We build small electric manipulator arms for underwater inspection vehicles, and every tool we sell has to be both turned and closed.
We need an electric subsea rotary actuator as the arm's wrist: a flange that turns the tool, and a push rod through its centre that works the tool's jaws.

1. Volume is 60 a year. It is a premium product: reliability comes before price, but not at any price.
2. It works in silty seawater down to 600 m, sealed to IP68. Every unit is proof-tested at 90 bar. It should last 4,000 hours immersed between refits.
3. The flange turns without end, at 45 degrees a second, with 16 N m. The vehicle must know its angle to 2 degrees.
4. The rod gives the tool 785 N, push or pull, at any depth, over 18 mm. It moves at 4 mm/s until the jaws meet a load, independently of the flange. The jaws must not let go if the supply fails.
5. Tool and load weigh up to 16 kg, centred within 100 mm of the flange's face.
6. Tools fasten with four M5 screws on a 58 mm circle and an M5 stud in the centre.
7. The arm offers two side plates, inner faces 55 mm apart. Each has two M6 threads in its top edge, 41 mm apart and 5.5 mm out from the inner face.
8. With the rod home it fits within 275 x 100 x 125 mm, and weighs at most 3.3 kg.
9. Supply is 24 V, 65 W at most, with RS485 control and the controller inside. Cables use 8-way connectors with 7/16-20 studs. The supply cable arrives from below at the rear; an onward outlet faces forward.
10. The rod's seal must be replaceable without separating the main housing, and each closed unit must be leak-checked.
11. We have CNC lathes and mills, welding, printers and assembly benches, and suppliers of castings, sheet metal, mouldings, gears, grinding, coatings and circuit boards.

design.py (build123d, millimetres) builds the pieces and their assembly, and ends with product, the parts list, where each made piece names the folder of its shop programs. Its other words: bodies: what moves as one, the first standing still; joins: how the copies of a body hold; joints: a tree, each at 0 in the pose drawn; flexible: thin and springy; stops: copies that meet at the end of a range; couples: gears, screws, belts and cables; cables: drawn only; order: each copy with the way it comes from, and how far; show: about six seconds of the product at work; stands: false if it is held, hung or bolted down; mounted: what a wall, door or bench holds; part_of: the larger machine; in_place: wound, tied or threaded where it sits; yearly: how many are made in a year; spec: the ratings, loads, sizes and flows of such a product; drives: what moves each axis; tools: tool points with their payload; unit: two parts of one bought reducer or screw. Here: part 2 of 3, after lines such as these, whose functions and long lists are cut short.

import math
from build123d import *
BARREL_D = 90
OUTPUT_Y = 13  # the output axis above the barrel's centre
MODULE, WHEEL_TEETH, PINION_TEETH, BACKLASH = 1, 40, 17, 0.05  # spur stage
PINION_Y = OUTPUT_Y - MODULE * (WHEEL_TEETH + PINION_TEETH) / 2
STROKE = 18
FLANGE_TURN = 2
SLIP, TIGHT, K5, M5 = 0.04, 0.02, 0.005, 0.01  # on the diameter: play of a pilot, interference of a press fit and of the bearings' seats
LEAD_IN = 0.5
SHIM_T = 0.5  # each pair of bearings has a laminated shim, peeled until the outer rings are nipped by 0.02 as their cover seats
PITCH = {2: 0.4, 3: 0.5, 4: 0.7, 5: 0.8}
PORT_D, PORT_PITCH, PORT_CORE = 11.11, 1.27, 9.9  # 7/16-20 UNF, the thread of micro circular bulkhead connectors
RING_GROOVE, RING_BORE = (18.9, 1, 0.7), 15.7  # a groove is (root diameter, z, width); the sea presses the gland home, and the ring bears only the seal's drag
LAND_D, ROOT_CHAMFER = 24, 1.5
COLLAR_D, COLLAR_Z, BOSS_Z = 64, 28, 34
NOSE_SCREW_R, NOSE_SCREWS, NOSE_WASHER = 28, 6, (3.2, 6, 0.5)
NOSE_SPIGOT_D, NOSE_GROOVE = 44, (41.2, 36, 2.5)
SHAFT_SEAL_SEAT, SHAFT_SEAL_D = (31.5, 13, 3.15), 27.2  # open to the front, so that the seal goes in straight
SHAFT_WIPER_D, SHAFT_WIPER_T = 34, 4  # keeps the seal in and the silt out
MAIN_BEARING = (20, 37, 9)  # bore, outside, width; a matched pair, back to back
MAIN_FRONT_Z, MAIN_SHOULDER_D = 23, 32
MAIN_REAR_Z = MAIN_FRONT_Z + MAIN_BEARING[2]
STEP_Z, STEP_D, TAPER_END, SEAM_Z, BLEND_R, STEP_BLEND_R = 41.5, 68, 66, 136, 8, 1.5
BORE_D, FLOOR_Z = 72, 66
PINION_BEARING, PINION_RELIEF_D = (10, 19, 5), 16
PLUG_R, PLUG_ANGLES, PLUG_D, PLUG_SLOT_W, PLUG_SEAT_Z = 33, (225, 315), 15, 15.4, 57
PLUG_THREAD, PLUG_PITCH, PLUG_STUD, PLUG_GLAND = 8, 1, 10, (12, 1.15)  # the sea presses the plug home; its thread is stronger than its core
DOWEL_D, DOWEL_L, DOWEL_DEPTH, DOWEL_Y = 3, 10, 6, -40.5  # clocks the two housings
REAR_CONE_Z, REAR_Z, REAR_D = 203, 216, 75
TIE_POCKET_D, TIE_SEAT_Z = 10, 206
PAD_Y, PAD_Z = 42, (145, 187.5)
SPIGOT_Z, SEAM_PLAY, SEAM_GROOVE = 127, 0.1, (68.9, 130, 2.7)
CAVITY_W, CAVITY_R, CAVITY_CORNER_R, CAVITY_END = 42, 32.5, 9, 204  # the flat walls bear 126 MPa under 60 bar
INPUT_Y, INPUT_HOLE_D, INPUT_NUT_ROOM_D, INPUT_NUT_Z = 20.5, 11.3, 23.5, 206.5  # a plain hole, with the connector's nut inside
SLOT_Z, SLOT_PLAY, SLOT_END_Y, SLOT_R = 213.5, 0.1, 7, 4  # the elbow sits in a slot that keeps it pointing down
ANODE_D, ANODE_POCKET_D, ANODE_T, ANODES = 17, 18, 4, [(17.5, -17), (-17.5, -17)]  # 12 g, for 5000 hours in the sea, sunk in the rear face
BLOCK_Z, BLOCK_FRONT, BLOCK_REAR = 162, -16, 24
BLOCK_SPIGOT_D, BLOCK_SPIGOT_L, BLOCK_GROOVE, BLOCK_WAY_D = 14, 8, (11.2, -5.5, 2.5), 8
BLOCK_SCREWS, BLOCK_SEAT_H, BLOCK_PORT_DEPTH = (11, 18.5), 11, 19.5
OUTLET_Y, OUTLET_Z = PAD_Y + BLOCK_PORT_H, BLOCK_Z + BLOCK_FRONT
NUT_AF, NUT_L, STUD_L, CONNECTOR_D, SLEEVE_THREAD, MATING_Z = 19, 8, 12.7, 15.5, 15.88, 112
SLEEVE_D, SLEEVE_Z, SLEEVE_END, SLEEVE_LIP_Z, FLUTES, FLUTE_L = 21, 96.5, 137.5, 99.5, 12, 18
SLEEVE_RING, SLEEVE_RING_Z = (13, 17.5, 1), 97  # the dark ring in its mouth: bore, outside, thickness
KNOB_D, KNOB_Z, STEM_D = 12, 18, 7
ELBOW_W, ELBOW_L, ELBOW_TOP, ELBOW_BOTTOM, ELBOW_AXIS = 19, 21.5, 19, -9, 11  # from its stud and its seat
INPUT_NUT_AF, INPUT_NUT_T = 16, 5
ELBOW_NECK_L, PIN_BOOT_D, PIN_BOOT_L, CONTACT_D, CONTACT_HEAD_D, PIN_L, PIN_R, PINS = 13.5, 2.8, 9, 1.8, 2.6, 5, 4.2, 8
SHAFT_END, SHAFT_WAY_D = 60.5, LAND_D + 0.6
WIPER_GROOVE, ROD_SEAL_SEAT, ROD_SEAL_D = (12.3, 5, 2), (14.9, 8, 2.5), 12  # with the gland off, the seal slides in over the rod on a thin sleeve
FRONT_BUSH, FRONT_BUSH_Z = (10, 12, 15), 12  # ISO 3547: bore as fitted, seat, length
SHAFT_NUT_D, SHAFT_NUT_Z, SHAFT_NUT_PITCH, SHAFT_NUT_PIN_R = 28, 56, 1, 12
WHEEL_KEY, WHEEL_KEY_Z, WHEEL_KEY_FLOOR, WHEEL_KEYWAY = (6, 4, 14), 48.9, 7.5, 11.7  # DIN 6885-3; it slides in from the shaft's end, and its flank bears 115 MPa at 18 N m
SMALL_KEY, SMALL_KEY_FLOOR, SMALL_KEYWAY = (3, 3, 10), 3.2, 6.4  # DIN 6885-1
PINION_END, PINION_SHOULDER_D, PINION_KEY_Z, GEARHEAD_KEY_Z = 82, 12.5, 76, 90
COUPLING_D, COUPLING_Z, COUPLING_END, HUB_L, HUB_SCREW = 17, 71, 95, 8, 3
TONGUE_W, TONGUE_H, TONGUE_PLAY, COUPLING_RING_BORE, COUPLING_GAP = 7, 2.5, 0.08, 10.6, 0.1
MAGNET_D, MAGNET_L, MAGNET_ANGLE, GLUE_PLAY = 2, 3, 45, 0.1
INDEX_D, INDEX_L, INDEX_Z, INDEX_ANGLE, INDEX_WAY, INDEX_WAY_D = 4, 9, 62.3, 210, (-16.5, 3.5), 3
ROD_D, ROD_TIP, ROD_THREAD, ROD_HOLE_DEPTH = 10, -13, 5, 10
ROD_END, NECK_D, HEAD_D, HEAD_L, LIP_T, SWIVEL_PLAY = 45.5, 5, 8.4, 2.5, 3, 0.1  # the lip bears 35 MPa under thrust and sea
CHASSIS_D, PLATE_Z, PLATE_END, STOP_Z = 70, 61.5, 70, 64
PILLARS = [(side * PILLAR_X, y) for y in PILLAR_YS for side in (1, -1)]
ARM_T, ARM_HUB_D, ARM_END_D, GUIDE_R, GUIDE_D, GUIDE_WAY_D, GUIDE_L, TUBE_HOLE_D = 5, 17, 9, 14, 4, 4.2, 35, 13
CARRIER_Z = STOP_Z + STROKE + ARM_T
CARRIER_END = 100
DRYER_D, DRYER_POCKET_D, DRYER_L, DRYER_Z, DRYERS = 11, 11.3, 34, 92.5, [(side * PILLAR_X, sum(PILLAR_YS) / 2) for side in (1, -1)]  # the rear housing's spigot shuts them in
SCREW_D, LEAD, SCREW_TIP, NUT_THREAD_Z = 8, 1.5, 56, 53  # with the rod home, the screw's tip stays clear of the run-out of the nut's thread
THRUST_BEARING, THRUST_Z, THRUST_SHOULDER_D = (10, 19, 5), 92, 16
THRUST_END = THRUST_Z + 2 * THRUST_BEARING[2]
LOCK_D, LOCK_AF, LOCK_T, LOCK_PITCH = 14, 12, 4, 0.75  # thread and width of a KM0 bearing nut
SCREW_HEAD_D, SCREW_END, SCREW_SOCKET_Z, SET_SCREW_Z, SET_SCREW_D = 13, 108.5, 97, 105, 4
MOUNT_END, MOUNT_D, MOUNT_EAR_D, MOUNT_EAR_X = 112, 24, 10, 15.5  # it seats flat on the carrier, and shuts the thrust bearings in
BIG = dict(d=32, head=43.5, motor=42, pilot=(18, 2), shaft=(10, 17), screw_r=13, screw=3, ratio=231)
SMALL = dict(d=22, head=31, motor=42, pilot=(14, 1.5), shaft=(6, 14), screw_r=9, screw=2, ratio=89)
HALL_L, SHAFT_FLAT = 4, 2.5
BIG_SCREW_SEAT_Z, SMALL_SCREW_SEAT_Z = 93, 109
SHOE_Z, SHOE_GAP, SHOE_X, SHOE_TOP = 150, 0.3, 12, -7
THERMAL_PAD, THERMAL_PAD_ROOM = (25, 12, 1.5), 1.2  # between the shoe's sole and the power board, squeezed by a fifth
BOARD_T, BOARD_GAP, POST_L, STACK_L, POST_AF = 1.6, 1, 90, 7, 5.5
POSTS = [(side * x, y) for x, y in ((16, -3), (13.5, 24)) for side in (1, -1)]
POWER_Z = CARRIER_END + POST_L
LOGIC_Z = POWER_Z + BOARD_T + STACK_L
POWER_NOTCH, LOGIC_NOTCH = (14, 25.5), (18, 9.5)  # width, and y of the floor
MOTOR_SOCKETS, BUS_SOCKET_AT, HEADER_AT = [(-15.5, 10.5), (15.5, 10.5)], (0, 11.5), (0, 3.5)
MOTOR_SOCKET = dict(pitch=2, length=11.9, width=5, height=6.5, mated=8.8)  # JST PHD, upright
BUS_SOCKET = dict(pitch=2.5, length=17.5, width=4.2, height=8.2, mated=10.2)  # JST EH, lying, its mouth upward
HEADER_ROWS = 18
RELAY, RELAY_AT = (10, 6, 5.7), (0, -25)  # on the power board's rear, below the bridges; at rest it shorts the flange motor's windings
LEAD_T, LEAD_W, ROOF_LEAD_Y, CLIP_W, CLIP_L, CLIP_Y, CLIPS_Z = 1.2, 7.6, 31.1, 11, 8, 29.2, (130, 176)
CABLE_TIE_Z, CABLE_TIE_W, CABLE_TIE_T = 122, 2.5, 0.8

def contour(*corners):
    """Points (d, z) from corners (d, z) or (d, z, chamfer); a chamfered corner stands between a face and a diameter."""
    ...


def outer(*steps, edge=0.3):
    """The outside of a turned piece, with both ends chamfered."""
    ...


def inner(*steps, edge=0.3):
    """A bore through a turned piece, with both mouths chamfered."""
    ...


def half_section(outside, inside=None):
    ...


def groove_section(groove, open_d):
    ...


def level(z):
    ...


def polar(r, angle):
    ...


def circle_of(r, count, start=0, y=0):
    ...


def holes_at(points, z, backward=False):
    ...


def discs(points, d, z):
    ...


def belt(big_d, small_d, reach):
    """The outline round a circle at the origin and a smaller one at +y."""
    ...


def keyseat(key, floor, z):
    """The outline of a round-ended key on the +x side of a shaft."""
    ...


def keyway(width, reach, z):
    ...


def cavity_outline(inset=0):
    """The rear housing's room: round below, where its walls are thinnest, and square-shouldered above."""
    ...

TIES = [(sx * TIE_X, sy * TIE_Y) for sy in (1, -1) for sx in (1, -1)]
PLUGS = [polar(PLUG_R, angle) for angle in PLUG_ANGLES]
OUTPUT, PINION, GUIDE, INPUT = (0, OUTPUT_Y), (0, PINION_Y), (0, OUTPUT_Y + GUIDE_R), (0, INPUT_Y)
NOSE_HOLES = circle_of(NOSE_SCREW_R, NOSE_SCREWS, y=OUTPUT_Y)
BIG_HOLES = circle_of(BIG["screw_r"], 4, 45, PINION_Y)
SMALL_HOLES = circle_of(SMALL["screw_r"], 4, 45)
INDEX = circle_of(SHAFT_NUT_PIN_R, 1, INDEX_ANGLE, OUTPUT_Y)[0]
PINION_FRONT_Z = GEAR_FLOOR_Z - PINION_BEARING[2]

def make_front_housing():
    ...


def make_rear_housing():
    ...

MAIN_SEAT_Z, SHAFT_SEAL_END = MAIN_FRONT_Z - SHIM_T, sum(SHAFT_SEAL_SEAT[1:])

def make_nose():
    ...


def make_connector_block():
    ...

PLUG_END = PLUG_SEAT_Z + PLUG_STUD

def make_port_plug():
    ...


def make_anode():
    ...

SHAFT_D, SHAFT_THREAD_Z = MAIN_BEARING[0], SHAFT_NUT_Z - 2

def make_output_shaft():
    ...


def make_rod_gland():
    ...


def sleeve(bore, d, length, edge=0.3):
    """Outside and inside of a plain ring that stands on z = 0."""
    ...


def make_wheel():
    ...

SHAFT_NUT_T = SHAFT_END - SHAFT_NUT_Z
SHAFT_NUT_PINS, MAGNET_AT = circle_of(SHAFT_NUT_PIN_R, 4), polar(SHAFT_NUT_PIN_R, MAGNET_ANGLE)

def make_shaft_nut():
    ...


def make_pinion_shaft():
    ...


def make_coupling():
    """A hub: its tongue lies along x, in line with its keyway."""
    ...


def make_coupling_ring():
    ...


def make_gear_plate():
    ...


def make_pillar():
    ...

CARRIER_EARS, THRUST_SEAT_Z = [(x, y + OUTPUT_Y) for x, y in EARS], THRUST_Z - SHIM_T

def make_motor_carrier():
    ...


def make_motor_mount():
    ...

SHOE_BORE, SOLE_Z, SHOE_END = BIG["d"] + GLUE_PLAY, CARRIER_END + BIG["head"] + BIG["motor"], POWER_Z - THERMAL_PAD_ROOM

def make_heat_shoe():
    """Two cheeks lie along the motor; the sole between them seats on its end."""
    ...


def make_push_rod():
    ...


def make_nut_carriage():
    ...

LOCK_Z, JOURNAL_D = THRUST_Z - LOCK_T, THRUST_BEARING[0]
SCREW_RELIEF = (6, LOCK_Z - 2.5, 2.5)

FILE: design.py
SCREW_OUTSIDE = contour((6, SCREW_TIP), (SCREW_D, SCREW_TIP + 1), (SCREW_D, LOCK_Z), (JOURNAL_D, LOCK_Z, LEAD_IN), (JOURNAL_D, THRUST_END),
                        (SCREW_HEAD_D, THRUST_END, 0.3), (SCREW_HEAD_D, SCREW_END - 0.3), (SCREW_HEAD_D - 0.6, SCREW_END))


def make_lead_screw():
    with BuildPart() as part:
        revolve(half_section(SCREW_OUTSIDE), Axis.Z)
        revolve(groove_section(SCREW_RELIEF, JOURNAL_D), Axis.Z, mode=Mode.SUBTRACT)
        with holes_at([(0, 0)], SCREW_END):
            CounterSinkHole(SMALL["shaft"][0] / 2, SMALL["shaft"][0] / 2 + LEAD_IN, SCREW_END - SCREW_SOCKET_Z, 90)
        with Locations(Location((0, SCREW_HEAD_D / 2, SET_SCREW_Z), (-90, 0, 0))):
            Hole(SET_SCREW_D / 2, SCREW_HEAD_D / 2)
    return part.part


LOCK_RING = sleeve(JOURNAL_D, LOCK_D, LOCK_T, 0.6)


def make_lock_nut():
    with BuildPart() as part:
        revolve(half_section(*LOCK_RING), Axis.Z)
        with Locations((0, 0, LOCK_T / 2)):
            Box(2 * LOCK_D, LOCK_AF, LOCK_T, mode=Mode.INTERSECT)
    return part.part


# ---- Boards
def board_outline(notch):
    width, floor = notch
    with BuildSketch() as sketch:
        add(cavity_outline(BOARD_GAP))
        with Locations((0, floor)):
            RectangleRounded(width, CAVITY_R, 1.5, align=(Align.CENTER, Align.MIN), mode=Mode.SUBTRACT)
    return sketch.sketch


def make_power_board():
    with BuildPart() as part:
        extrude(board_outline(POWER_NOTCH), BOARD_T, dir=(0, 0, 1))
        extrude(discs(POSTS, 3.2, 0), BOARD_T, mode=Mode.SUBTRACT)
    return part.part


def make_logic_board():
    with BuildPart() as part:
        extrude(board_outline(LOGIC_NOTCH), BOARD_T, dir=(0, 0, 1))
        extrude(discs(POSTS, 3.2, 0), BOARD_T, mode=Mode.SUBTRACT)
    return part.part


# ---- Bought parts
def hexagon(across_flats, z, turn=0):
    with BuildSketch(level(z)) as sketch:
        RegularPolygon(across_flats / 2, 6, major_radius=False, rotation=turn)
    return sketch.sketch


def make_cap_screw(d, length):
    head, key = {2: (3.8, 1.5), 3: (5.5, 2.5), 4: (7, 3), 5: (8.5, 4)}[d]
    with BuildPart() as part:
        revolve(half_section([(0.76 * d, -length), (d, 0.12 * d - length), (d, 0), (head, 0), (head, 0.9 * d), (head - 0.18 * d, d)]), Axis.Z)
        extrude(hexagon(key, d), -0.55 * d, mode=Mode.SUBTRACT)
    return part.part


def make_countersunk_screw(length):
    with BuildPart() as part:
        revolve(half_section([(2.4, -length), (3, 0.3 - length), (3, -1.86), (6.72, 0)]), Axis.Z)
        extrude(hexagon(2, 0), -1.3, mode=Mode.SUBTRACT)
    return part.part


def make_set_screw(d, length):
    with BuildPart() as part:
        revolve(half_section([(0.76 * d, -length), (d, 0.12 * d - length), (d, 0)]), Axis.Z)
        extrude(hexagon(d / 2, 0), -0.39 * length, mode=Mode.SUBTRACT)
    return part.part


def make_ring(bore, d, length):
    with BuildPart() as part:
        revolve(half_section([(d, 0), (d, length)], [(bore, 0), (bore, length)]), Axis.Z)
    return part.part


def make_bush(bush):
    bore, seat, length = bush
    with BuildPart() as part:
        revolve(half_section(*sleeve(bore, seat + 2 * TIGHT, length, 0.4)), Axis.Z)
    return part.part


def make_retaining_ring():
    root, _, width = RING_GROOVE
    with BuildPart() as part:
        add(make_ring(RING_BORE, root, width - 0.05))
        extrude(keyway(3.2, root, 0), width, mode=Mode.SUBTRACT)
    return part.part


def make_shaft_wiper():
    """Its lip is at the front; its back keeps the seal in its seat."""
    with BuildPart() as part:
        lip = [(LAND_D, 0), (LAND_D, 0.6), (LAND_D + 3, 2), (LAND_D + 3, SHAFT_WIPER_T - 1), (SHAFT_WAY_D, SHAFT_WIPER_T - 1), (SHAFT_WAY_D, SHAFT_WIPER_T)]
        revolve(half_section(outer((SHAFT_WIPER_D + 2 * SLIP, 0), (SHAFT_WIPER_D + 2 * SLIP, SHAFT_WIPER_T)), lip), Axis.Z)
    return part.part


def make_thermal_pad():
    with BuildPart() as part:
        Box(*THERMAL_PAD, align=(Align.CENTER, Align.MAX, Align.MIN))
    return part.part


def make_relay():
    with BuildPart() as part:
        Box(*RELAY, align=(Align.CENTER, Align.CENTER, Align.MIN))
    return part.part


def make_input_nut():
    with BuildPart() as part:
        extrude(hexagon(INPUT_NUT_AF, 0), INPUT_NUT_T)
        Hole(PORT_D / 2)
    return part.part


def make_cable_clip():
    """Its adhesive back follows the roof of the rear housing."""
    with BuildPart() as part:
        with BuildSketch():
            Circle(CAVITY_R)
            with Locations((0, CLIP_Y)):
                Rectangle(CLIP_W, CAVITY_R, align=(Align.CENTER, Align.MIN), mode=Mode.INTERSECT)
            with Locations((0, ROOF_LEAD_Y)):
                Rectangle(LEAD_W, LEAD_T + 0.2, mode=Mode.SUBTRACT)
        extrude(amount=CLIP_L)
    return part.part


def make_cable_tie():
    """Drawn tight round the rod's gearhead and the lead on top of it."""
    with BuildPart() as part:
        with BuildSketch():
            for grow, mode in ((2 * CABLE_TIE_T, Mode.ADD), (0, Mode.SUBTRACT)):
                add(belt(SMALL["d"] + grow, 2 * LEAD_W + grow, SMALL["d"] / 2 + LEAD_T + 1 - LEAD_W), mode=mode)
        extrude(amount=CABLE_TIE_W)
    return part.part


def make_pin(d, length):
    with BuildPart() as part:
        revolve(half_section(outer((d, 0), (d, length), edge=d / 10)), Axis.Z)
    return part.part


def make_key(key):
    with BuildPart() as part:
        extrude(keyseat(key, 0, 0), key[1])
    return part.part


def make_o_ring(bore, cord):
    with BuildPart() as part:
        Torus((bore + cord) / 2, cord / 2)
    return part.part


def make_inner_ring(bearing, land):
    bore, _, width = bearing
    with BuildPart() as part:
        revolve(half_section([(land, 0), (land, width)], inner((bore, 0), (bore, width))), Axis.Z)
    return part.part


def make_outer_ring(bearing, land, shield):
    """With its balls and cage, which lie a little under the faces."""
    _, d, width = bearing
    with BuildPart() as part:
        bore = [(shield, 0), (shield, 0.3), (land + 0.4, 0.3), (land + 0.4, width - 0.3), (shield, width - 0.3), (shield, width)]
        revolve(half_section(outer((d, 0), (d, width)), bore), Axis.Z)
    return part.part


def make_gearhead(unit):
    with BuildPart() as part:
        (pilot, proud), bore = unit["pilot"], unit["shaft"][0] + 0.1
        revolve(half_section(outer((pilot - TIGHT, -proud), (pilot - TIGHT, 0), (unit["d"], 0, 0.3), (unit["d"], unit["head"])), [(bore, -proud), (bore, unit["head"])]), Axis.Z)
        extrude(discs(circle_of(unit["screw_r"], 4, 45), unit["screw"], 0), 2.2 * unit["screw"], mode=Mode.SUBTRACT)
    return part.part


def make_gearhead_shaft(unit):
    d, proud = unit["shaft"]
    with BuildPart() as part:
        revolve(half_section(outer((d - TIGHT, -proud), (d - TIGHT, unit["head"] - 5))), Axis.Z)
        if unit is BIG:
            extrude(keyseat(SMALL_KEY, SMALL_KEY_FLOOR, GEARHEAD_KEY_Z - CARRIER_END), SMALL_KEY[1], mode=Mode.SUBTRACT)
        else:
            with Locations((0, SHAFT_FLAT, -proud)):
                Box(d, d, proud - 3, align=(Align.CENTER, Align.MIN, Align.MIN), mode=Mode.SUBTRACT)
    return part.part


def make_stator(unit):
    length, gap = unit["motor"] - HALL_L, unit["d"] / 2 + 0.6
    with BuildPart() as part:
        revolve(half_section(outer((unit["d"], 0), (unit["d"], length)), [(4.1, 0), (4.1, 5), (gap, 5), (gap, length - 4), (4.1, length - 4), (4.1, length)]), Axis.Z)
    return part.part


def make_rotor(unit):
    length, magnet = unit["motor"] - HALL_L, unit["d"] / 2
    with BuildPart() as part:
        revolve(half_section([(4, -4.5), (4, 5.2), (magnet, 5.2), (magnet, length - 4.2), (4, length - 4.2), (4, length + 1)]), Axis.Z)
    return part.part


def make_hall_cap(unit):
    with BuildPart() as part:
        revolve(half_section(outer((unit["d"], 0), (unit["d"], HALL_L)), [(8, 0), (8, 2), (0, 2), (0, HALL_L)]), Axis.Z)
    return part.part


def make_standoff(length):
    """M3, male at the front and female at the rear."""
    with BuildPart() as part:
        extrude(hexagon(POST_AF, 0), length)
        revolve(half_section([(2.4, -6), (3, -5.7), (3, 0)]), Axis.Z)
        extrude(discs([(0, 0)], 3, length), -min(length - 1.5, 7), mode=Mode.SUBTRACT)
    return part.part


def make_socket(kind):
    length, width, height = kind["length"], kind["width"], kind["height"]
    with BuildPart() as part:
        Box(length, width, height, align=(Align.CENTER, Align.CENTER, Align.MIN))
        with BuildSketch(level(1.5)):
            Rectangle(length - 1.2, width - 1.2)
            with Locations((0, -width / 2)):
                Rectangle(length - 5, 2)
        extrude(amount=height, mode=Mode.SUBTRACT)
    return part.part


def make_plug(kind):
    length, width, height = kind["length"], kind["width"], kind["height"]
    with BuildPart() as part:
        with BuildSketch(level(1.5)):
            Rectangle(length - 1.14, width - 1.14)
            with Locations((0, 1 - width / 2)):
                Rectangle(length - 5.2, 2)
        extrude(amount=height - 1.5)
        with Locations((0, 0, height)):
            Box(length - 0.5, width, kind["mated"] - height, align=(Align.CENTER, Align.CENTER, Align.MIN))
    return part.part


def make_stack_header():
    with BuildPart() as part:
        Box(1.27 * HEADER_ROWS, 3.4, 2.5, align=(Align.CENTER, Align.CENTER, Align.MIN))
        with BuildSketch(level(2.5)):
            with GridLocations(1.27, 1.27, HEADER_ROWS, 2):
                Rectangle(0.4, 0.4)
        extrude(amount=3)
    return part.part


def make_stack_socket():
    with BuildPart() as part:
        Box(1.27 * HEADER_ROWS + 0.4, 3, STACK_L - 2.5, align=(Align.CENTER, Align.CENTER, Align.MIN))
        with BuildSketch():
            with GridLocations(1.27, 1.27, HEADER_ROWS, 2):
                Rectangle(0.4, 0.4)
        extrude(amount=3.5, mode=Mode.SUBTRACT)
    return part.part


FACE_GROOVE = (12.2, 16.2, 1.15)  # under each connector, for an O-ring 12.5 x 1.5


def make_output_connector():
    """Its seat at z = 0, its stud toward +z."""
    front = MATING_Z - OUTLET_Z
    with BuildPart() as part:
        extrude(hexagon(NUT_AF, 0, 30), -NUT_L)
        revolve(half_section([(NUT_AF, -NUT_L), (NUT_AF + 3.5, 1 - NUT_L), (NUT_AF + 3.5, -1), (NUT_AF, 0)]), Axis.Z, mode=Mode.INTERSECT)
        revolve(half_section([(CONNECTOR_D, front), (CONNECTOR_D, -22), (SLEEVE_THREAD, -22), (SLEEVE_THREAD, -NUT_L)]), Axis.Z)
        revolve(half_section([(PORT_D, 0), (PORT_D, STUD_L - 0.7), (PORT_D - 1.4, STUD_L)], [(6, 0), (6, STUD_L)]), Axis.Z)
        revolve(groove_section((FACE_GROOVE[0], -FACE_GROOVE[2], FACE_GROOVE[2]), FACE_GROOVE[1]), Axis.Z, mode=Mode.SUBTRACT)
        extrude(discs(circle_of(PIN_R, PINS), PIN_BOOT_D, front), PIN_BOOT_L + 1, mode=Mode.SUBTRACT)
    return part.part


def make_blanking_plug():
    with BuildPart() as part:
        with BuildSketch(Plane.XZ):
            with BuildLine():
                Polyline((0, MATING_Z), (0, KNOB_Z), (KNOB_D / 2 - 0.6, KNOB_Z), (KNOB_D / 2, KNOB_Z + 0.6), (KNOB_D / 2, KNOB_Z + 7), (STEM_D / 2, KNOB_Z + 9.5), (STEM_D / 2, SLEEVE_Z - 10))
                TangentArc((STEM_D / 2, SLEEVE_Z - 10), (6.3, SLEEVE_Z), tangent=(0, 1))
                Polyline((6.3, SLEEVE_Z), (6.3, SLEEVE_LIP_Z), (CONNECTOR_D / 2, SLEEVE_LIP_Z), (CONNECTOR_D / 2, MATING_Z), (0, MATING_Z))
            make_face()
        revolve(axis=Axis.Z)
        extrude(discs(circle_of(PIN_R, PINS), PIN_BOOT_D, MATING_Z), PIN_BOOT_L)
    return part.part


def make_locking_sleeve():
    with BuildPart() as part:
        lip_d, mouth_d, ring_t = SLEEVE_RING
        bore = [(mouth_d, SLEEVE_Z), (mouth_d, SLEEVE_RING_Z + ring_t), (lip_d, SLEEVE_RING_Z + ring_t), (lip_d, SLEEVE_LIP_Z), (16.2, SLEEVE_LIP_Z), (16.2, SLEEVE_END - 12),
                (SLEEVE_THREAD, SLEEVE_END - 12), (SLEEVE_THREAD, SLEEVE_END)]
        revolve(half_section(outer((SLEEVE_D, SLEEVE_Z), (SLEEVE_D, SLEEVE_END), edge=0.6), bore), Axis.Z)
        with BuildPart(mode=Mode.PRIVATE) as flute:
            extrude(discs([(0, 0)], 2.4, SLEEVE_Z), FLUTE_L - 1)
            with Locations((0, 0, SLEEVE_Z + FLUTE_L - 1)):
                Sphere(1.2)
        with PolarLocations(SLEEVE_D / 2 + 0.6, FLUTES):
            add(flute.part, mode=Mode.SUBTRACT)
    return part.part


ELBOW_PINS = [(x, ELBOW_AXIS + z) for x, z in circle_of(PIN_R, PINS)]
PIN_Y = ELBOW_BOTTOM - ELBOW_NECK_L


def make_input_contact():
    """Its head is moulded into the connector's rubber."""
    tip = PIN_BOOT_L + PIN_L
    with BuildPart() as part:
        revolve(half_section([(CONTACT_HEAD_D, -3), (CONTACT_HEAD_D, -1), (CONTACT_D, -1), (CONTACT_D, tip - 0.3), (CONTACT_D - 0.6, tip)]), Axis.Z)
    return part.part


def make_input_connector():
    """Its seat at z = 0, its stud toward -z, its pins toward -y."""
    with BuildPart() as part:
        with Locations((0, ELBOW_BOTTOM, 0)):
            Box(ELBOW_W, ELBOW_TOP - ELBOW_BOTTOM, ELBOW_L, align=(Align.CENTER, Align.MIN, Align.MIN))
        fillet(part.edges().filter_by(lambda e: e.center().Z > 1), 1.5)
        revolve(half_section([(PORT_D - 1.4, -STUD_L), (PORT_D, 0.7 - STUD_L), (PORT_D, 0)], [(6, -STUD_L), (6, 0)]), Axis.Z)
        revolve(groove_section((FACE_GROOVE[0], 0, FACE_GROOVE[2]), FACE_GROOVE[1]), Axis.Z, mode=Mode.SUBTRACT)
        ridges = [(d, 2 + 2.5 * k + z) for k in range(3) for d, z in ((CONNECTOR_D - 1, 0), (SLEEVE_THREAD, 0.9), (SLEEVE_THREAD, 1.5))]
        with BuildPart(mode=Mode.PRIVATE) as neck:
            revolve(half_section([(CONNECTOR_D - 1, 0), *ridges, (CONNECTOR_D, 9.5), (CONNECTOR_D, ELBOW_NECK_L)]), Axis.Z)
            extrude(discs(circle_of(PIN_R, PINS), PIN_BOOT_D, ELBOW_NECK_L), PIN_BOOT_L)
            with holes_at(circle_of(PIN_R, PINS), ELBOW_NECK_L):
                add(make_input_contact(), mode=Mode.SUBTRACT)
        with Locations(Location((0, ELBOW_BOTTOM, ELBOW_AXIS), (90, 0, 0))):
            add(neck.part)
    return part.part


BARREL = Location(Plane(origin=(0, 0, BARREL_D / 2), x_dir=(0, 1, 0), z_dir=(1, 0, 0)))
PINION_TURN = (90 + 180 / PINION_TEETH + (270 - FLANGE_TURN) * WHEEL_TEETH / PINION_TEETH) % (360 / PINION_TEETH)


def at(z=0, centre=(0, 0), turn=0):
    return BARREL * Location((*centre, z), (0, 0, turn))


def facing_front(z, centre):
    return at(z, centre) * Rot(180, 0, 0)


def on_flange(z=0):
    return at(z, OUTPUT, FLANGE_TURN)


def on_pinion(z=0):
    return at(z, PINION, PINION_TURN)


def on_gearhead_shaft(z):
    return at(z, PINION, PINION_TURN + 90)


def middle(groove):
    return groove[1] + groove[2] / 2


def point(x, y, z):
    return [z, x, y + BARREL_D / 2]


BLOCK_PLACE = Location(point(0, PAD_Y, BLOCK_Z))
BIG_MOTOR_Z, SMALL_MOTOR_Z = CARRIER_END + BIG["head"], MOUNT_END + SMALL["head"]
BIG_HALL_Z, SMALL_HALL_Z = BIG_MOTOR_Z + BIG["motor"] - HALL_L, SMALL_MOTOR_Z + SMALL["motor"] - HALL_L
MOTOR_SOCKET_PLACES = [at(POWER_Z, xy, 90) * Rot(180, 0, 0) for xy in MOTOR_SOCKETS]
BUS_PLUG_Z = POWER_Z + BOARD_T + BUS_SOCKET["width"] / 2
BUS_SOCKET_PLACE = at(BUS_PLUG_Z, BUS_SOCKET_AT) * Rot(-90, 0, 0)
HUB_PLACES = [on_pinion(COUPLING_Z), on_gearhead_shaft(COUPLING_END) * Rot(180, 0, 0)]

if __name__ == "__main__":
    main_inner, main_outer = make_inner_ring(MAIN_BEARING, 25.6), make_outer_ring(MAIN_BEARING, 25.6, 31.4)
    pinion_inner, pinion_outer = make_inner_ring(PINION_BEARING, 12.9), make_outer_ring(PINION_BEARING, 12.9, 16.2)
    thrust_inner, thrust_outer = make_inner_ring(THRUST_BEARING, 13.1), make_outer_ring(THRUST_BEARING, 13.1, 16)
    small_key, port_plug, pillar = make_key(SMALL_KEY), make_port_plug(), make_pillar()
    m3x12, m3x16, m3x5 = make_cap_screw(3, 12), make_cap_screw(3, 16), make_cap_screw(3, 5)
    m2x6, m4x20, m4x45, m5x80 = make_cap_screw(2, 6), make_cap_screw(4, 20), make_cap_screw(4, 45), make_cap_screw(5, 80)
    washer, nose_washer, dryer, contact = make_ring(5.3, 9, 1), make_ring(*NOSE_WASHER), make_pin(DRYER_D, DRYER_L), make_input_contact()
    anode, anode_screw, clip = make_anode(), make_countersunk_screw(8), make_cable_clip()
    hub, hub_screw = make_coupling(), make_set_screw(HUB_SCREW, 3)
    post, standoff = make_standoff(POST_L), make_standoff(STACK_L)
    port_ring, face_ring = make_o_ring(8, 1.5), make_o_ring(12.5, 1.5)
    motor_socket, motor_plug = make_socket(MOTOR_SOCKET), make_plug(MOTOR_SOCKET)
    assembly = Compound(children=[
        at() * make_front_housing(),  # Front housing-1
        at() * make_rear_housing(),  # Rear housing-1
        at(0, OUTPUT) * make_nose(),  # Nose-1
        BLOCK_PLACE * make_connector_block(),  # Connector block-1
        *[at(0, xy, turn) * port_plug for xy, turn in zip(PLUGS, (20, 172))],  # Port plug
        *[at(PLUG_SEAT_Z + PLUG_GLAND[1] / 2, xy) * port_ring for xy in PLUGS],  # Port O-ring
        *[facing_front(COLLAR_Z, xy) * nose_washer for xy in NOSE_HOLES],  # Nose washer
        *[facing_front(COLLAR_Z - NOSE_WASHER[2], xy) * m3x12 for xy in NOSE_HOLES],  # Nose screw
        at(middle(NOSE_GROOVE), OUTPUT) * make_o_ring(41.2, 1.8),  # Nose O-ring-1
        at(middle(SEAM_GROOVE)) * make_o_ring(68, 2),  # Seam O-ring-1
        at(SEAM_Z - DOWEL_L / 2, (0, DOWEL_Y)) * make_pin(DOWEL_D, DOWEL_L),  # Dowel-1
        *[at(TIE_SEAT_Z, xy) * washer for xy in TIES],  # Tie washer
        *[at(TIE_SEAT_Z + 1, xy) * m5x80 for xy in TIES],  # Tie screw
        *[at(REAR_Z - ANODE_T, xy) * anode for xy in ANODES],  # Anode
        *[at(REAR_Z, xy) * anode_screw for xy in ANODES],  # Anode screw
        BLOCK_PLACE * Pos(0, 0, middle(BLOCK_GROOVE)) * make_o_ring(11.2, 1.8),  # Block O-ring-1
        *[BLOCK_PLACE * Pos(x, 0, BLOCK_SEAT_H) * m3x16 for x in BLOCK_SCREWS],  # Block screw
        at(OUTLET_Z, (0, OUTLET_Y)) * make_output_connector(),  # Output connector-1
        at(0, (0, OUTLET_Y)) * make_blanking_plug(),  # Blanking plug-1
        at(0, (0, OUTLET_Y)) * make_locking_sleeve(),  # Locking sleeve-1
        at(SLEEVE_RING_Z, (0, OUTLET_Y)) * make_ring(*SLEEVE_RING),  # Sleeve ring-1
        at(SLOT_Z, INPUT) * make_input_connector(),  # Input connector-1
        *[at(SLOT_Z, INPUT) * Location((x, PIN_Y, z), (90, 0, 0)) * contact for x, z in ELBOW_PINS],  # Input contact
        facing_front(INPUT_NUT_Z, INPUT) * make_input_nut(),  # Input nut-1
        at(OUTLET_Z - FACE_GROOVE[2] / 2, (0, OUTLET_Y)) * face_ring,  # Connector O-ring-1
        at(SLOT_Z + FACE_GROOVE[2] / 2, INPUT) * face_ring,  # Connector O-ring-2
        *[at(z) * clip for z in CLIPS_Z],  # Cable clip
        at(CABLE_TIE_Z, OUTPUT) * make_cable_tie(),  # Cable tie-1
        on_flange() * make_output_shaft(),  # Output shaft-1
        on_flange() * make_rod_gland(),  # Rod gland-1
        on_flange(RING_GROOVE[1] + 0.05) * Rot(0, 0, 320) * make_retaining_ring(),  # Retaining ring-1
        at(SHAFT_SEAL_SEAT[1] - SHAFT_WIPER_T, OUTPUT) * make_shaft_wiper(),  # Shaft wiper-1
        at(SHAFT_SEAL_SEAT[1] + 0.15, OUTPUT) * make_ring(LAND_D, SHAFT_SEAL_D, SHAFT_SEAL_SEAT[2] - 0.15),  # Shaft seal-1
        at(middle(SHAFT_SEAL_SEAT), OUTPUT) * make_o_ring(27, 2.65),  # Shaft seal O-ring-1
        at(MAIN_SEAT_Z, OUTPUT) * make_ring(MAIN_SHOULDER_D, MAIN_BEARING[1] - 0.1, SHIM_T),  # Output bearing shim-1
        *[on_flange(z) * main_inner for z in (MAIN_FRONT_Z, MAIN_REAR_Z)],  # Output bearing inner
        *[at(z, OUTPUT) * main_outer for z in (MAIN_FRONT_Z, MAIN_REAR_Z)],  # Output bearing outer
        on_flange() * make_wheel(),  # Wheel-1
        on_flange(WHEEL_KEY_Z) * Pos(WHEEL_KEY_FLOOR, 0, 0) * make_key(WHEEL_KEY),  # Wheel key-1
        on_flange(SHAFT_NUT_Z) * make_shaft_nut(),  # Shaft nut-1
        on_flange(SHAFT_END - MAGNET_L) * Pos(*MAGNET_AT) * make_pin(MAGNET_D, MAGNET_L),  # Index magnet-1
        at(INDEX_Z, INDEX) * make_pin(INDEX_D, INDEX_L),  # Index Hall sensor-1
        on_flange(FRONT_BUSH_Z) * make_bush(FRONT_BUSH),  # Front bush-1
        on_flange(middle(WIPER_GROOVE)) * make_o_ring(9.5, 1.5),  # Rod wiper-1
        on_flange(ROD_SEAL_SEAT[1] + 0.15) * make_ring(ROD_D - SLIP, ROD_SEAL_D, ROD_SEAL_SEAT[2] - 0.15),  # Rod seal-1
        on_flange(middle(ROD_SEAL_SEAT)) * make_o_ring(11.6, 1.8),  # Rod seal O-ring-1
        on_pinion() * make_pinion_shaft(),  # Pinion shaft-1
        *[on_pinion(z) * pinion_inner for z in (PINION_FRONT_Z, PLATE_Z)],  # Pinion bearing inner
        *[at(z, PINION) * pinion_outer for z in (PINION_FRONT_Z, PLATE_Z)],  # Pinion bearing outer
        *[place * Pos(SMALL_KEY_FLOOR, 0, 0) * small_key for place in (on_pinion(PINION_KEY_Z), on_gearhead_shaft(GEARHEAD_KEY_Z))],  # Coupling key
        *[place * hub for place in HUB_PLACES],  # Coupling
        on_pinion(COUPLING_Z + HUB_L + COUPLING_GAP) * make_coupling_ring(),  # Coupling ring-1
        *[place * Location((-(BIG["shaft"][0] - TIGHT) / 2 - 3, 0, HUB_L / 2), (0, -90, 0)) * hub_screw for place in HUB_PLACES],  # Coupling set screw
        at() * make_gear_plate(),  # Gear plate-1
        *[at(PLATE_END, xy) * pillar for xy in PILLARS],  # Pillar
        at() * make_motor_carrier(),  # Motor carrier-1
        *[at(CARRIER_END, xy) * m4x45 for xy in PILLARS],  # Chassis screw
        at(PLATE_Z, GUIDE) * make_pin(GUIDE_D, GUIDE_L),  # Guide pin-1
        *[at(DRYER_Z, xy) * dryer for xy in DRYERS],  # Desiccant
        at(CARRIER_END, PINION) * make_gearhead(BIG),  # Flange gearhead-1
        on_gearhead_shaft(CARRIER_END) * make_gearhead_shaft(BIG),  # Flange gearhead shaft-1
        at(BIG_MOTOR_Z, PINION) * make_stator(BIG),  # Flange motor stator-1
        at(BIG_MOTOR_Z, PINION) * make_rotor(BIG),  # Flange motor rotor-1
        at(BIG_HALL_Z, PINION) * make_hall_cap(BIG),  # Flange Hall encoder-1
        *[facing_front(BIG_SCREW_SEAT_Z, xy) * m3x12 for xy in BIG_HOLES],  # Flange gearhead screw
        at() * make_heat_shoe(),  # Heat shoe-1
        at(SHOE_END, (0, SHOE_TOP)) * make_thermal_pad(),  # Thermal pad-1
        at(0, OUTPUT) * make_push_rod(),  # Push rod-1
        at(0, OUTPUT) * make_nut_carriage(),  # Nut carriage-1
        at(0, OUTPUT) * make_lead_screw(),  # Lead screw-1
        at(LOCK_Z, OUTPUT) * make_lock_nut(),  # Lock nut-1
        at(THRUST_SEAT_Z, OUTPUT) * make_ring(THRUST_SHOULDER_D, THRUST_BEARING[1] - 0.1, SHIM_T),  # Thrust bearing shim-1
        *[at(z, OUTPUT) * thrust_inner for z in (THRUST_Z, THRUST_Z + THRUST_BEARING[2])],  # Thrust bearing inner
        *[at(z, OUTPUT) * thrust_outer for z in (THRUST_Z, THRUST_Z + THRUST_BEARING[2])],  # Thrust bearing outer
        at(SET_SCREW_Z, OUTPUT) * Location((0, SHAFT_FLAT + 4, 0), (-90, 0, 0)) * make_set_screw(SET_SCREW_D, 4),  # Lead screw set screw-1
        at(0, OUTPUT) * make_motor_mount(),  # Motor mount-1
        *[at(MOUNT_END, xy) * m4x20 for xy in CARRIER_EARS],  # Mount screw
        at(MOUNT_END, OUTPUT) * make_gearhead(SMALL),  # Rod gearhead-1
        at(MOUNT_END, OUTPUT) * make_gearhead_shaft(SMALL),  # Rod gearhead shaft-1
        at(SMALL_MOTOR_Z, OUTPUT) * make_stator(SMALL),  # Rod motor stator-1
        at(SMALL_MOTOR_Z, OUTPUT) * make_rotor(SMALL),  # Rod motor rotor-1
        at(SMALL_HALL_Z, OUTPUT) * make_hall_cap(SMALL),  # Rod Hall encoder-1
        *[facing_front(SMALL_SCREW_SEAT_Z, (x, y + OUTPUT_Y)) * m2x6 for x, y in SMALL_HOLES],  # Rod gearhead screw
        *[at(CARRIER_END, xy) * post for xy in POSTS],  # Board post
        at(POWER_Z) * make_power_board(),  # Power board-1
        *[at(POWER_Z + BOARD_T, xy) * standoff for xy in POSTS],  # Standoff
        at(LOGIC_Z) * make_logic_board(),  # Logic board-1
        *[at(LOGIC_Z + BOARD_T, xy) * m3x5 for xy in POSTS],  # Board screw
        *[place * motor_socket for place in MOTOR_SOCKET_PLACES],  # Motor socket
        *[place * motor_plug for place in MOTOR_SOCKET_PLACES],  # Motor plug
        BUS_SOCKET_PLACE * make_socket(BUS_SOCKET),  # Bus socket-1
        BUS_SOCKET_PLACE * make_plug(BUS_SOCKET),  # Bus plug-1
        at(POWER_Z + BOARD_T, HEADER_AT) * make_stack_header(),  # Stack header-1
        at(POWER_Z + BOARD_T, RELAY_AT) * make_relay(),  # Flange relay-1
        at(LOGIC_Z - STACK_L + 2.5, HEADER_AT) * make_stack_socket(),  # Stack socket-1
    ])


# ---- The product
FRONT, REAR, UP = [-1, 0, 0], [1, 0, 0], [0, 0, 1]
ALUMINIUM, STAINLESS = "aluminium 6061-T6", "stainless steel 316"
ANODISED = "#35342f anodised aluminium"
BIG_NAME = "planetary gearbox motor 32 mm 231:1, 8 N m lasting and 12 briefly, brushless 24 V 40 W 62 mN m, Hall sensors and thermistor"
SMALL_NAME = "planetary gearbox motor 22 mm 89:1 3 N m, brushless 24 V 25 W 24 mN m, 17000 rpm without load, Hall sensors and thermistor"
INPUT_NAME = "right-angle subsea bulkhead connector, 8 pins, male, 7/16-20, 300 V 5 A"
SLEEVE_NAME = "locking sleeve for a subsea connector, 5/8-18"
MAIN_NAME, THRUST_NAME = "angular contact ball bearing 71904, 20 x 37 x 9", "angular contact ball bearing 71800, 10 x 19 x 5"


def made(name, material, finish=None, threads=None):
    piece = {"folder": name.lower().replace(" ", "_"), "material": material, "finish": finish or material}
    return {name: {**piece, "threads": threads} if threads else piece}


def thread(male, d, pitch, z0, z1, x=0, y=0):
    return {"male": male, "d": d, "pitch": pitch, "from": [x, y, z0], "to": [x, y, z1]}


def unit_part(name, grams, finish="steel", **more):
    return {"bought": name, "material": "steel", "finish": finish, "grams": grams, **more}


def gearhead_threads(unit):
    return [thread(False, unit["screw"], PITCH[unit["screw"]], 0, 2.2 * unit["screw"], x, y) for x, y in circle_of(unit["screw_r"], 4, 45)]


def standoff_threads(length):
    return [thread(True, 3, PITCH[3], 0, -6), thread(False, 3, PITCH[3], length, length - min(length - 1.5, 7))]


def a4(name):
    return {"bought": name, "material": STAINLESS, "finish": "stainless steel"}


def nitrile(size):
    return {"bought": f"ORING {size}", "material": "rubber NBR"}


def copies(name, count):
    return [f"{name}-{k + 1}" for k in range(count)]


def put(names, way=None, travel=0):
    step = {"put": [names] if isinstance(names, str) else names}
    return {**step, "from": way, "travel": travel} if way else step

def lead(*stations):
    """Each station is a place in the barrel and a heading."""
    return {"d": LEAD_T, "finish": "black plastic", "through": [["housing", point(*place), [way[2], way[0], way[1]]] for place, way in stations]}


MOTOR_PLUG_Z, BUS_PLUG_Y, STUD_END = POWER_Z - MOTOR_SOCKET["mated"], BUS_SOCKET_AT[1] + BUS_SOCKET["mated"], SLOT_Z - STUD_L
BEND_R, NOTCH_LEAD_Y, TIED_LEAD_Y = 4, POWER_NOTCH[1] + 2, OUTPUT_Y + SMALL["d"] / 2 + LEAD_T
AFT, FORE, RISE = (0, 0, 1), (0, 0, -1), (0, 1, 0)
PINION_KEY_SIDE, GEARHEAD_KEY_SIDE = [0, *polar(1, PINION_TURN)], [0, *polar(1, PINION_TURN + 90)]
SPUR_RATIO = WHEEL_TEETH / PINION_TEETH

product = {
    "name": "Subsea rotary and linear actuator",
    "yearly": 60,
    "pieces": {
        **made("Front housing", ALUMINIUM, ANODISED, [thread(False, PLUG_THREAD, PLUG_PITCH, PLUG_SEAT_Z + PLUG_GLAND[1], FLOOR_Z, x, y) for x, y in PLUGS]),
        **made("Rear housing", ALUMINIUM, ANODISED),
        **made("Nose", ALUMINIUM, ANODISED),
        **made("Connector block", ALUMINIUM, ANODISED),
        **made("Port plug", "acetal (POM)", "#b5a88f plastic", [thread(True, PLUG_THREAD, PLUG_PITCH, PLUG_SEAT_Z + 1, PLUG_END)]),
        **made("Anode", "zinc"),
        **made("Output shaft", STAINLESS, threads=[thread(True, SHAFT_D, SHAFT_NUT_PITCH, SHAFT_THREAD_Z, SHAFT_END)]),
        **made("Rod gland", STAINLESS),
        **made("Wheel", "case-hardening steel 16MnCr5", "steel"),
        **made("Shaft nut", "alloy steel 42CrMo4", "blackened steel", [thread(False, SHAFT_D, SHAFT_NUT_PITCH, 0, SHAFT_NUT_T)]),
        **made("Pinion shaft", "case-hardening steel 16MnCr5", "steel"),
        **made("Coupling", "alloy steel 42CrMo4", "blackened steel"),
        **made("Coupling ring", "phosphor bronze"),
        **made("Gear plate", ALUMINIUM),
        **made("Pillar", ALUMINIUM),
        **made("Motor carrier", ALUMINIUM),
        **made("Motor mount", ALUMINIUM),
        **made("Heat shoe", ALUMINIUM),
        **made("Push rod", STAINLESS),
        **made("Nut carriage", "phosphor bronze", threads=[thread(False, SCREW_D, LEAD, NUT_THREAD_Z, CARRIER_Z)]),
        **made("Lead screw", "alloy steel 42CrMo4", "steel", [thread(True, SCREW_D, LEAD, SCREW_TIP, SCREW_RELIEF[1]), thread(True, JOURNAL_D, LOCK_PITCH, LOCK_Z, THRUST_Z + 0.5)]),
        **made("Lock nut", "alloy steel 42CrMo4", "blackened steel", [thread(False, JOURNAL_D, LOCK_PITCH, 0, LOCK_T)]),
        **made("Power board", "FR4", "green plastic"),
        **made("Logic board", "FR4", "green plastic"),
        "Flange gearhead": unit_part(BIG_NAME, 230, threads=gearhead_threads(BIG)),
        "Flange gearhead shaft": unit_part(BIG_NAME, 25),
        "Flange motor stator": unit_part(BIG_NAME, 125, "black paint"),
        "Flange motor rotor": unit_part(BIG_NAME, 42),
        "Flange Hall encoder": unit_part(BIG_NAME, 8, "black plastic"),
        "Rod gearhead": unit_part(SMALL_NAME, 72, threads=gearhead_threads(SMALL)),
        "Rod gearhead shaft": unit_part(SMALL_NAME, 10),
        "Rod motor stator": unit_part(SMALL_NAME, 65, "black paint"),
        "Rod motor rotor": unit_part(SMALL_NAME, 20),
        "Rod Hall encoder": unit_part(SMALL_NAME, 4, "black plastic"),
        "Output bearing inner": unit_part(MAIN_NAME, 12),
        "Output bearing outer": unit_part(MAIN_NAME, 24),
        "Thrust bearing inner": unit_part(THRUST_NAME, 2),
        "Thrust bearing outer": unit_part(THRUST_NAME, 3),
        "Pinion bearing inner": {"bought": "BEARING 6800"},
        "Pinion bearing outer": {"bought": "BEARING 6800"},
        "Output bearing shim": {"bought": "laminated shim ring 32 x 36.9 x 0.5, leaves of 0.025", "material": "steel"},
        "Thrust bearing shim": {"bought": "laminated shim ring 16 x 18.9 x 0.5, leaves of 0.025", "material": "steel"},
        "Index magnet": {"bought": "MAGNET 2x3"},
        "Index Hall sensor": {"bought": "Hall switch in a 4 x 9 barrel, 5 V, open drain, with lead", "material": "brass", "grams": 1},
        "Front bush": {"bought": "steel-backed PTFE-lined bush ISO 3547, 10 x 12 x 15", "material": "steel"},
        "Shaft wiper": {"bought": "vented wiper ring 24 x 34 x 4, polyurethane on a stainless case", "material": "TPU", "finish": "black rubber"},
        "Shaft seal": {"bought": "PTFE rotary seal ring 24 x 27.2 x 3, 200 bar", "material": "PTFE", "finish": "dark grey plastic"},
        "Rod seal": {"bought": "PTFE rod seal ring 10 x 12 x 2.35, 200 bar", "material": "PTFE", "finish": "dark grey plastic"},
        "Shaft seal O-ring": nitrile("27x2.65"),
        "Rod seal O-ring": nitrile("11.6x1.8"),
        "Rod wiper": nitrile("9.5x1.5"),
        "Nose O-ring": nitrile("41.2x1.8"),
        "Seam O-ring": nitrile("68x2"),
        "Block O-ring": nitrile("11.2x1.8"),
        "Port O-ring": nitrile("8x1.5"),
        "Connector O-ring": nitrile("12.5x1.5"),
        "Retaining ring": {"bought": "internal retaining ring (circlip) for an 18 bore, black-oxide 316", "material": STAINLESS, "finish": "blackened steel", "flexible": True},
        "Wheel key": {"bought": "parallel key DIN 6885-3 A 6 x 4 x 14", "material": "steel C45"},
        "Coupling key": {"bought": "parallel key DIN 6885 A 3 x 3 x 10", "material": "steel C45"},
        "Dowel": a4("ISO2338 3x10"),
        "Guide pin": {"bought": "ISO2338 4x35"},
        "Nose screw": a4("ISO4762 M3x12"),
        "Nose washer": a4("washer ISO 7092 M3, 3.2 x 6 x 0.5"),
        "Tie screw": a4("ISO4762 M5x80"),
        "Tie washer": a4("washer ISO 7092 M5, 5.3 x 9 x 1"),
        "Block screw": a4("ISO4762 M3x16"),
        "Anode screw": a4("ISO10642 M3x8"),
        "Chassis screw": {"bought": "ISO4762 M4x45"},
        "Mount screw": {"bought": "ISO4762 M4x20"},
        "Flange gearhead screw": {"bought": "ISO4762 M3x12"},
        "Rod gearhead screw": {"bought": "ISO4762 M2x6"},
        "Board screw": {"bought": "ISO4762 M3x5"},
        "Coupling set screw": {"bought": "ISO4026 M3x3"},
        "Lead screw set screw": {"bought": "ISO4026 M4x4"},
        "Board post": {"bought": "hexagon spacer M3 x 90, male-female", "material": "aluminium", "threads": standoff_threads(POST_L)},
        "Standoff": {"bought": "hexagon spacer M3 x 7, male-female", "material": "brass", "threads": standoff_threads(STACK_L)},
        "Thermal pad": {"bought": "soft thermal gap pad 25 x 12 x 1.5, 5 W/mK, insulating, self-adhesive on one side", "material": "silicone", "finish": "grey rubber", "grams": 1.4},
        "Desiccant": {"bought": "silica gel cartridge 11 x 34", "material": "HDPE", "finish": "white plastic", "grams": 2.5},
        "Input connector": {"bought": INPUT_NAME, "material": STAINLESS, "finish": "black rubber", "grams": 36, "threads": [thread(True, PORT_D, PORT_PITCH, 0, -STUD_L)]},
        "Input nut": {**a4("thin nut 7/16-20 UNF, 16 across flats"), "threads": [thread(False, PORT_D, PORT_PITCH, 0, INPUT_NUT_T)]},
        "Input contact": {"bought": INPUT_NAME, "material": "brass", "finish": "gold"},
        "Output connector": {"bought": "subsea bulkhead connector, 8 sockets, female, 7/16-20, 300 V 5 A", "material": "aluminium", "finish": "#26272a paint", "grams": 22,
                             "threads": [thread(True, PORT_D, PORT_PITCH, 0, STUD_L), thread(True, SLEEVE_THREAD, 1.41, -NUT_L, -22)]},
        "Blanking plug": {"bought": "dummy plug for a subsea connector, 8 pins", "material": "rubber CR", "finish": "black rubber", "grams": 11},
        "Locking sleeve": {"bought": SLEEVE_NAME, "material": "acetal (POM)", "finish": "#b81c28 plastic", "grams": 8,
                           "threads": [thread(False, SLEEVE_THREAD, 1.41, SLEEVE_END, SLEEVE_END - 12)]},
        "Sleeve ring": {"bought": SLEEVE_NAME, "material": STAINLESS, "finish": "blackened steel"},
        "Cable clip": {"bought": "self-adhesive clip for a flat cable, 11 x 8", "material": "PA6", "finish": "white plastic"},
        "Cable tie": {"bought": "cable tie 2.5 x 100", "material": "PA6", "finish": "white plastic", "flexible": True},
        "Motor socket": {"bought": "JST PHD header B10B-PHDSS, 3 A a pin", "material": "PA6", "finish": "white plastic"},
        "Motor plug": {"bought": "JST PHD plug PHDR-10VS, keyed", "material": "PA6", "finish": "white plastic"},
        "Bus socket": {"bought": "JST EH header S6B-EH, side entry, 3 A a pin", "material": "PA6", "finish": "white plastic"},
        "Bus plug": {"bought": "JST EH plug EHR-6, keyed", "material": "PA6", "finish": "white plastic"},
        "Stack header": {"bought": "pin header 2 x 18, 1.27 mm, surface mount", "material": "PA6", "finish": "black plastic"},
        "Stack socket": {"bought": "pin socket 2 x 18, 1.27 mm, surface mount", "material": "PA6", "finish": "black plastic"},
        "Flange relay": {"bought": "signal relay, 5 V coil, 2 changeover contacts 5 A, 10 x 6 x 5.7, surface mount", "material": "PA6", "finish": "black plastic", "grams": 1},
    },
    "bodies": {
        "housing": ["Front housing-1"],
        "flange": ["Output shaft-1", "Rod gland-1", "Retaining ring-1", *copies("Output bearing inner", 2), "Wheel-1", "Wheel key-1", "Shaft nut-1", "Index magnet-1",
                   "Front bush-1", "Rod wiper-1", "Rod seal-1", "Rod seal O-ring-1"],
        "pinion": ["Pinion shaft-1", *copies("Pinion bearing inner", 2), *copies("Coupling key", 2), *copies("Coupling", 2), "Coupling ring-1", *copies("Coupling set screw", 2), "Flange gearhead shaft-1"],
        "flange rotor": ["Flange motor rotor-1"],
        "rod": ["Nut carriage-1"],
        "swivel": ["Push rod-1"],
        "lead screw": ["Lead screw-1", "Lock nut-1", *copies("Thrust bearing inner", 2), "Lead screw set screw-1", "Rod gearhead shaft-1"],
        "rod rotor": ["Rod motor rotor-1"],
    },
    "joins": [
        *[[ring, "Output shaft-1", "press"] for ring in copies("Output bearing inner", 2)],
        ["Pinion bearing inner-2", "Pinion shaft-1", "press"], ["Front bush-1", "Output shaft-1", "press"], ["Shaft wiper-1", "Nose-1", "press"], ["Guide pin-1", "Motor carrier-1", "press"],
        *[[pillar, plate, "press"] for pillar in copies("Pillar", 4) for plate in ("Gear plate-1", "Motor carrier-1")],
        *[[socket, "Power board-1", "solder"] for socket in (*copies("Motor socket", 2), "Bus socket-1", "Stack header-1", "Flange relay-1")],
        ["Stack socket-1", "Logic board-1", "solder"],
        ["Index magnet-1", "Shaft nut-1", "glue"], ["Index Hall sensor-1", "Gear plate-1", "glue"], ["Cable tie-1", "Rod gearhead-1", "tie"],
        ["Heat shoe-1", "Flange motor stator-1", "glue"], ["Thermal pad-1", "Heat shoe-1", "glue"],  # heat-conducting epoxy; the pad's own adhesive
        *[[clip, "Rear housing-1", "glue"] for clip in copies("Cable clip", 2)],
        ["Shaft nut-1", "Output shaft-1", "glue"], ["Lock nut-1", "Lead screw-1", "glue"], ["Lead screw set screw-1", "Lead screw-1", "glue"],
        *[[f"Coupling set screw-{k}", f"Coupling-{k}", "glue"] for k in (1, 2)],
        ["Input nut-1", "Input connector-1", "glue"], ["Output connector-1", "Connector block-1", "glue"],
        *[[f"Motor plug-{k}", f"Motor socket-{k}", "press"] for k in (1, 2)], ["Bus plug-1", "Bus socket-1", "press"],
    ],
    "joints": [
        {"name": "flange", "type": "hinge", "on": "housing", "moves": "flange", "at": point(*OUTPUT, MAIN_REAR_Z), "axis": FRONT},
        {"name": "rod", "type": "slide", "on": "housing", "moves": "rod", "at": point(*OUTPUT, ROD_END), "axis": FRONT, "range": [0, STROKE]},
        {"name": "swivel", "type": "hinge", "on": "rod", "moves": "swivel", "at": point(*OUTPUT, ROD_END), "axis": FRONT},  # the tool or the seals take the rod round with the flange
        {"name": "pinion", "type": "hinge", "on": "housing", "moves": "pinion", "at": point(*PINION, PLATE_Z), "axis": FRONT},
        {"name": "flange rotor", "type": "hinge", "on": "housing", "moves": "flange rotor", "at": point(*PINION, BIG_MOTOR_Z), "axis": FRONT},
        {"name": "lead screw", "type": "hinge", "on": "housing", "moves": "lead screw", "at": point(*OUTPUT, THRUST_Z), "axis": FRONT},
        {"name": "rod rotor", "type": "hinge", "on": "housing", "moves": "rod rotor", "at": point(*OUTPUT, SMALL_MOTOR_Z), "axis": FRONT},
    ],
    "stops": [{"joint": "rod", "at": 0, "between": ["Nut carriage-1", "Motor carrier-1"]}, {"joint": "rod", "at": STROKE, "between": ["Nut carriage-1", "Gear plate-1"]}],
    "couples": [
        {"follows": "pinion", "drive": "flange", "ratio": -SPUR_RATIO, "between": ["Pinion shaft-1", "Wheel-1"]},
        {"follows": "flange rotor", "drive": "pinion", "ratio": BIG["ratio"], "between": ["Flange motor rotor-1", "Flange gearhead shaft-1"], "unit": True},
        {"follows": "lead screw", "drive": "rod", "ratio": -360 / LEAD, "between": ["Lead screw-1", "Nut carriage-1"]},
        {"follows": "rod rotor", "drive": "lead screw", "ratio": SMALL["ratio"], "between": ["Rod motor rotor-1", "Rod gearhead shaft-1"], "unit": True},
    ],
    # Flange: 62 mN m x 231 x 40/17 at 63% gives 21.2 N m. Seals, bearings and the loaded swivel take 2.1 N m at 600 m, which leaves 19; at 16 N m the gearhead gives 7.9.
    # 4076 rpm gives 45 degrees a second; at 16 N m the motor then takes 1.3 A and loses 8 W; with the power board's 5 W, that leaves the shoe 4 K over the wall.
    # Rod: 24 mN m x 89 at 75% gives 1.6 N m; on Tr8 x 1.5 that is 1930 N at a friction of 0.15 and 1350 N at 0.24, against 785 N, 470 N of sea and 60 N of seals.
    # The vehicle sends its depth by the bus, and the current limit allows for the sea each way, so that the tool gets 785 N.
    # 14240 rpm gives 4 mm a second; against 470 N of sea and 60 N of seals the winding could still reach 15300. The screw locks itself. Gears, coupling, screw, swivel and bearings run in grease.
    "drives": [
        {"joint": "flange", "by": ["Flange motor stator-1", "Flange motor rotor-1"], "rated": 16, "peak": 19, "speed": 45, "brake": False},
        {"joint": "rod", "by": ["Rod motor stator-1", "Rod motor rotor-1"], "rated": 785, "peak": 785, "speed": 4, "brake": False},
    ],
    "tools": [{"on": "Output shaft-1", "at": point(*OUTPUT, 0), "payload_kg": 16}],
    # Supply: 9 to 24 V, 2.7 A, from the vehicle. Lead 1 takes it and the RS485 bus from the input to the output connector; lead 2, spliced to it there, brings both to J1 (two pins a pole, 6 A).
    # Both leads are the connectors' own pigtails: their bare ends are threaded through block and housing, and only then spliced and crimped.
    # Motor rail: the supply behind fuse F1, diode D1 and clamp D2, 2.7 A; 5 V, 0.09 A, from converter U3 for the Hall sensors and the relay; 3.3 V, 0.035 A, from the logic board's regulator.
    # Braking: at 28 V the processor switches Q1, and 82 ohms on the power board take up to 9.5 W; a lowered load returns 5 W at most.
    # Relay K1 joins the flange motor's three phases at rest. A transistor that only the supply ahead of D1 turns on feeds its coil and enables U1, so that a motor turned by its load cannot hold it open.
    # Flange motor, 1.7 A at most: bridge U1 (2.5 A), J3, lead 3. Rod motor, 1.9 A at most: bridge U2, J4, lead 4. Each phase has its own enable, and the two together are held to 2.7 A.
    # The flange's bridge loses up to 2.5 W and the rod's up to 3.1 W, and the shared limit keeps both together under 5 W. 15 filled vias under each and the thermal pad lead this into the heat shoe; the copper then stands up to 46 K over the air inside.
    # Each motor's Hall sensors and winding thermistor share its lead, and reach the processor by the stack header; so does the index sensor, by lead 5 and J3.
    # Position: the Halls count 0.11 degrees of the flange from its index. The rod cannot move without power, so its count, set once at a creep against the rear stop, is kept in flash.
    # The humidity, temperature and pressure sensor sits on the logic board. There is no brake, fan or stop button: both axes halt and hold when the bus falls silent, and the vehicle cuts the supply.
    "cables": [
        lead(((*INPUT, STUD_END), FORE), ((0, INPUT_Y + BEND_R, STUD_END - BEND_R), RISE), ((0, ROOF_LEAD_Y - BEND_R, STUD_END - BEND_R), RISE), ((0, ROOF_LEAD_Y, STUD_END - 2 * BEND_R), FORE),
             ((0, ROOF_LEAD_Y, BLOCK_Z + 1 + BEND_R), FORE), ((0, ROOF_LEAD_Y + BEND_R, BLOCK_Z + 1), RISE), ((0, OUTLET_Y + 1 - BEND_R, BLOCK_Z + 1), RISE),
             ((0, OUTLET_Y + 1, BLOCK_Z + 1 - BEND_R), FORE), ((0, OUTLET_Y + 1, OUTLET_Z), FORE)),
        # its loop of 100 lies in the open gap while the housings close, and is laid round the gearheads by hand
        lead(((0, BUS_PLUG_Y, BUS_PLUG_Z), RISE), ((0, NOTCH_LEAD_Y, BUS_PLUG_Z - BEND_R), FORE), ((0, TIED_LEAD_Y, 170), FORE), ((0, TIED_LEAD_Y, CABLE_TIE_Z - 1), FORE),
             ((2, 29, 110), (0.4, 0.4, -0.8)), ((10, 32, 106), (1, 0, 0)), ((28, 21, 106), (0.6, -0.8, 0)), ((31, 17, 111), AFT), ((28, 21, 116), (-0.6, 0.8, 0)), ((8, 32, 116), (-1, 0, 0)),
             ((0, ROOF_LEAD_Y, 124), AFT), ((0, ROOF_LEAD_Y, BLOCK_Z - 1 - BEND_R), AFT), ((0, ROOF_LEAD_Y + BEND_R, BLOCK_Z - 1), RISE), ((0, OUTLET_Y - 1 - BEND_R, BLOCK_Z - 1), RISE),
             ((0, OUTLET_Y - 1, BLOCK_Z - 1 - BEND_R), FORE), ((0, OUTLET_Y - 1, OUTLET_Z), FORE)),
        lead(((-8, PINION_Y + 13.9, 166), (-0.5, 0.87, 0)), ((-14.5, 7, 170), (-0.3, 0.5, 0.8)), ((*MOTOR_SOCKETS[0], MOTOR_PLUG_Z), AFT)),
        lead(((SMALL["d"] / 2, OUTPUT_Y, 168), (1, 0, 0)), ((MOTOR_SOCKETS[1][0], OUTPUT_Y - 0.5, 172.5), AFT), ((*MOTOR_SOCKETS[1], MOTOR_PLUG_Z), AFT)),
        lead(((*INDEX, INDEX_Z + INDEX_L), AFT), ((*INDEX_WAY, CARRIER_Z - 1), AFT), ((*INDEX_WAY, 140), AFT), ((INDEX_WAY[0], MOTOR_SOCKETS[0][1] + 3, 165), AFT),
             ((INDEX_WAY[0], MOTOR_SOCKETS[0][1] + 3, MOTOR_PLUG_Z), AFT)),
    ],
    # The shaft is pressed into the front bearing against a tube on its inner ring; the rear bearing follows with the flange on the press's table.
    # The flange, still free, is turned to bring one of its windows over each nose screw for the driver.
    # The chassis goes in with a mandrel in the rod's tip to lead it through the bush, and the flange is rocked until the teeth mesh.
    "order": [
        {"group": "spindle", "steps": [put("Output shaft-1"), put("Front bush-1", REAR, 50)]},
        {"group": "nose", "steps": [
            put("Nose-1"), put("Shaft seal O-ring-1", FRONT, 10), put("Shaft seal-1", FRONT, 10), put("Shaft wiper-1", FRONT, 6), put("Nose O-ring-1", REAR, 7), put("Output bearing shim-1", REAR, 20),
            put(["Output bearing inner-1", "Output bearing outer-1"], REAR, 20), put("@spindle", FRONT, 54), put(["Output bearing inner-2", "Output bearing outer-2"], REAR, 30)]},
        {"group": "shaft nut", "steps": [put("Shaft nut-1"), put("Index magnet-1", REAR, 5)]},
        {"group": "pinion", "steps": [put("Pinion shaft-1"), put(["Pinion bearing inner-2", "Pinion bearing outer-2"], REAR, 22)]},
        {"group": "gear plate", "steps": [
            put("Gear plate-1"), put(copies("Pillar", 4), REAR, 5), put("Index Hall sensor-1", REAR, 10), put("@pinion", FRONT, 22), put("Coupling key-1", PINION_KEY_SIDE, 5),
            put("Coupling-1", REAR, 13), put("Coupling set screw-1", [-v for v in PINION_KEY_SIDE], 6), put("Coupling ring-1", REAR, 13)]},
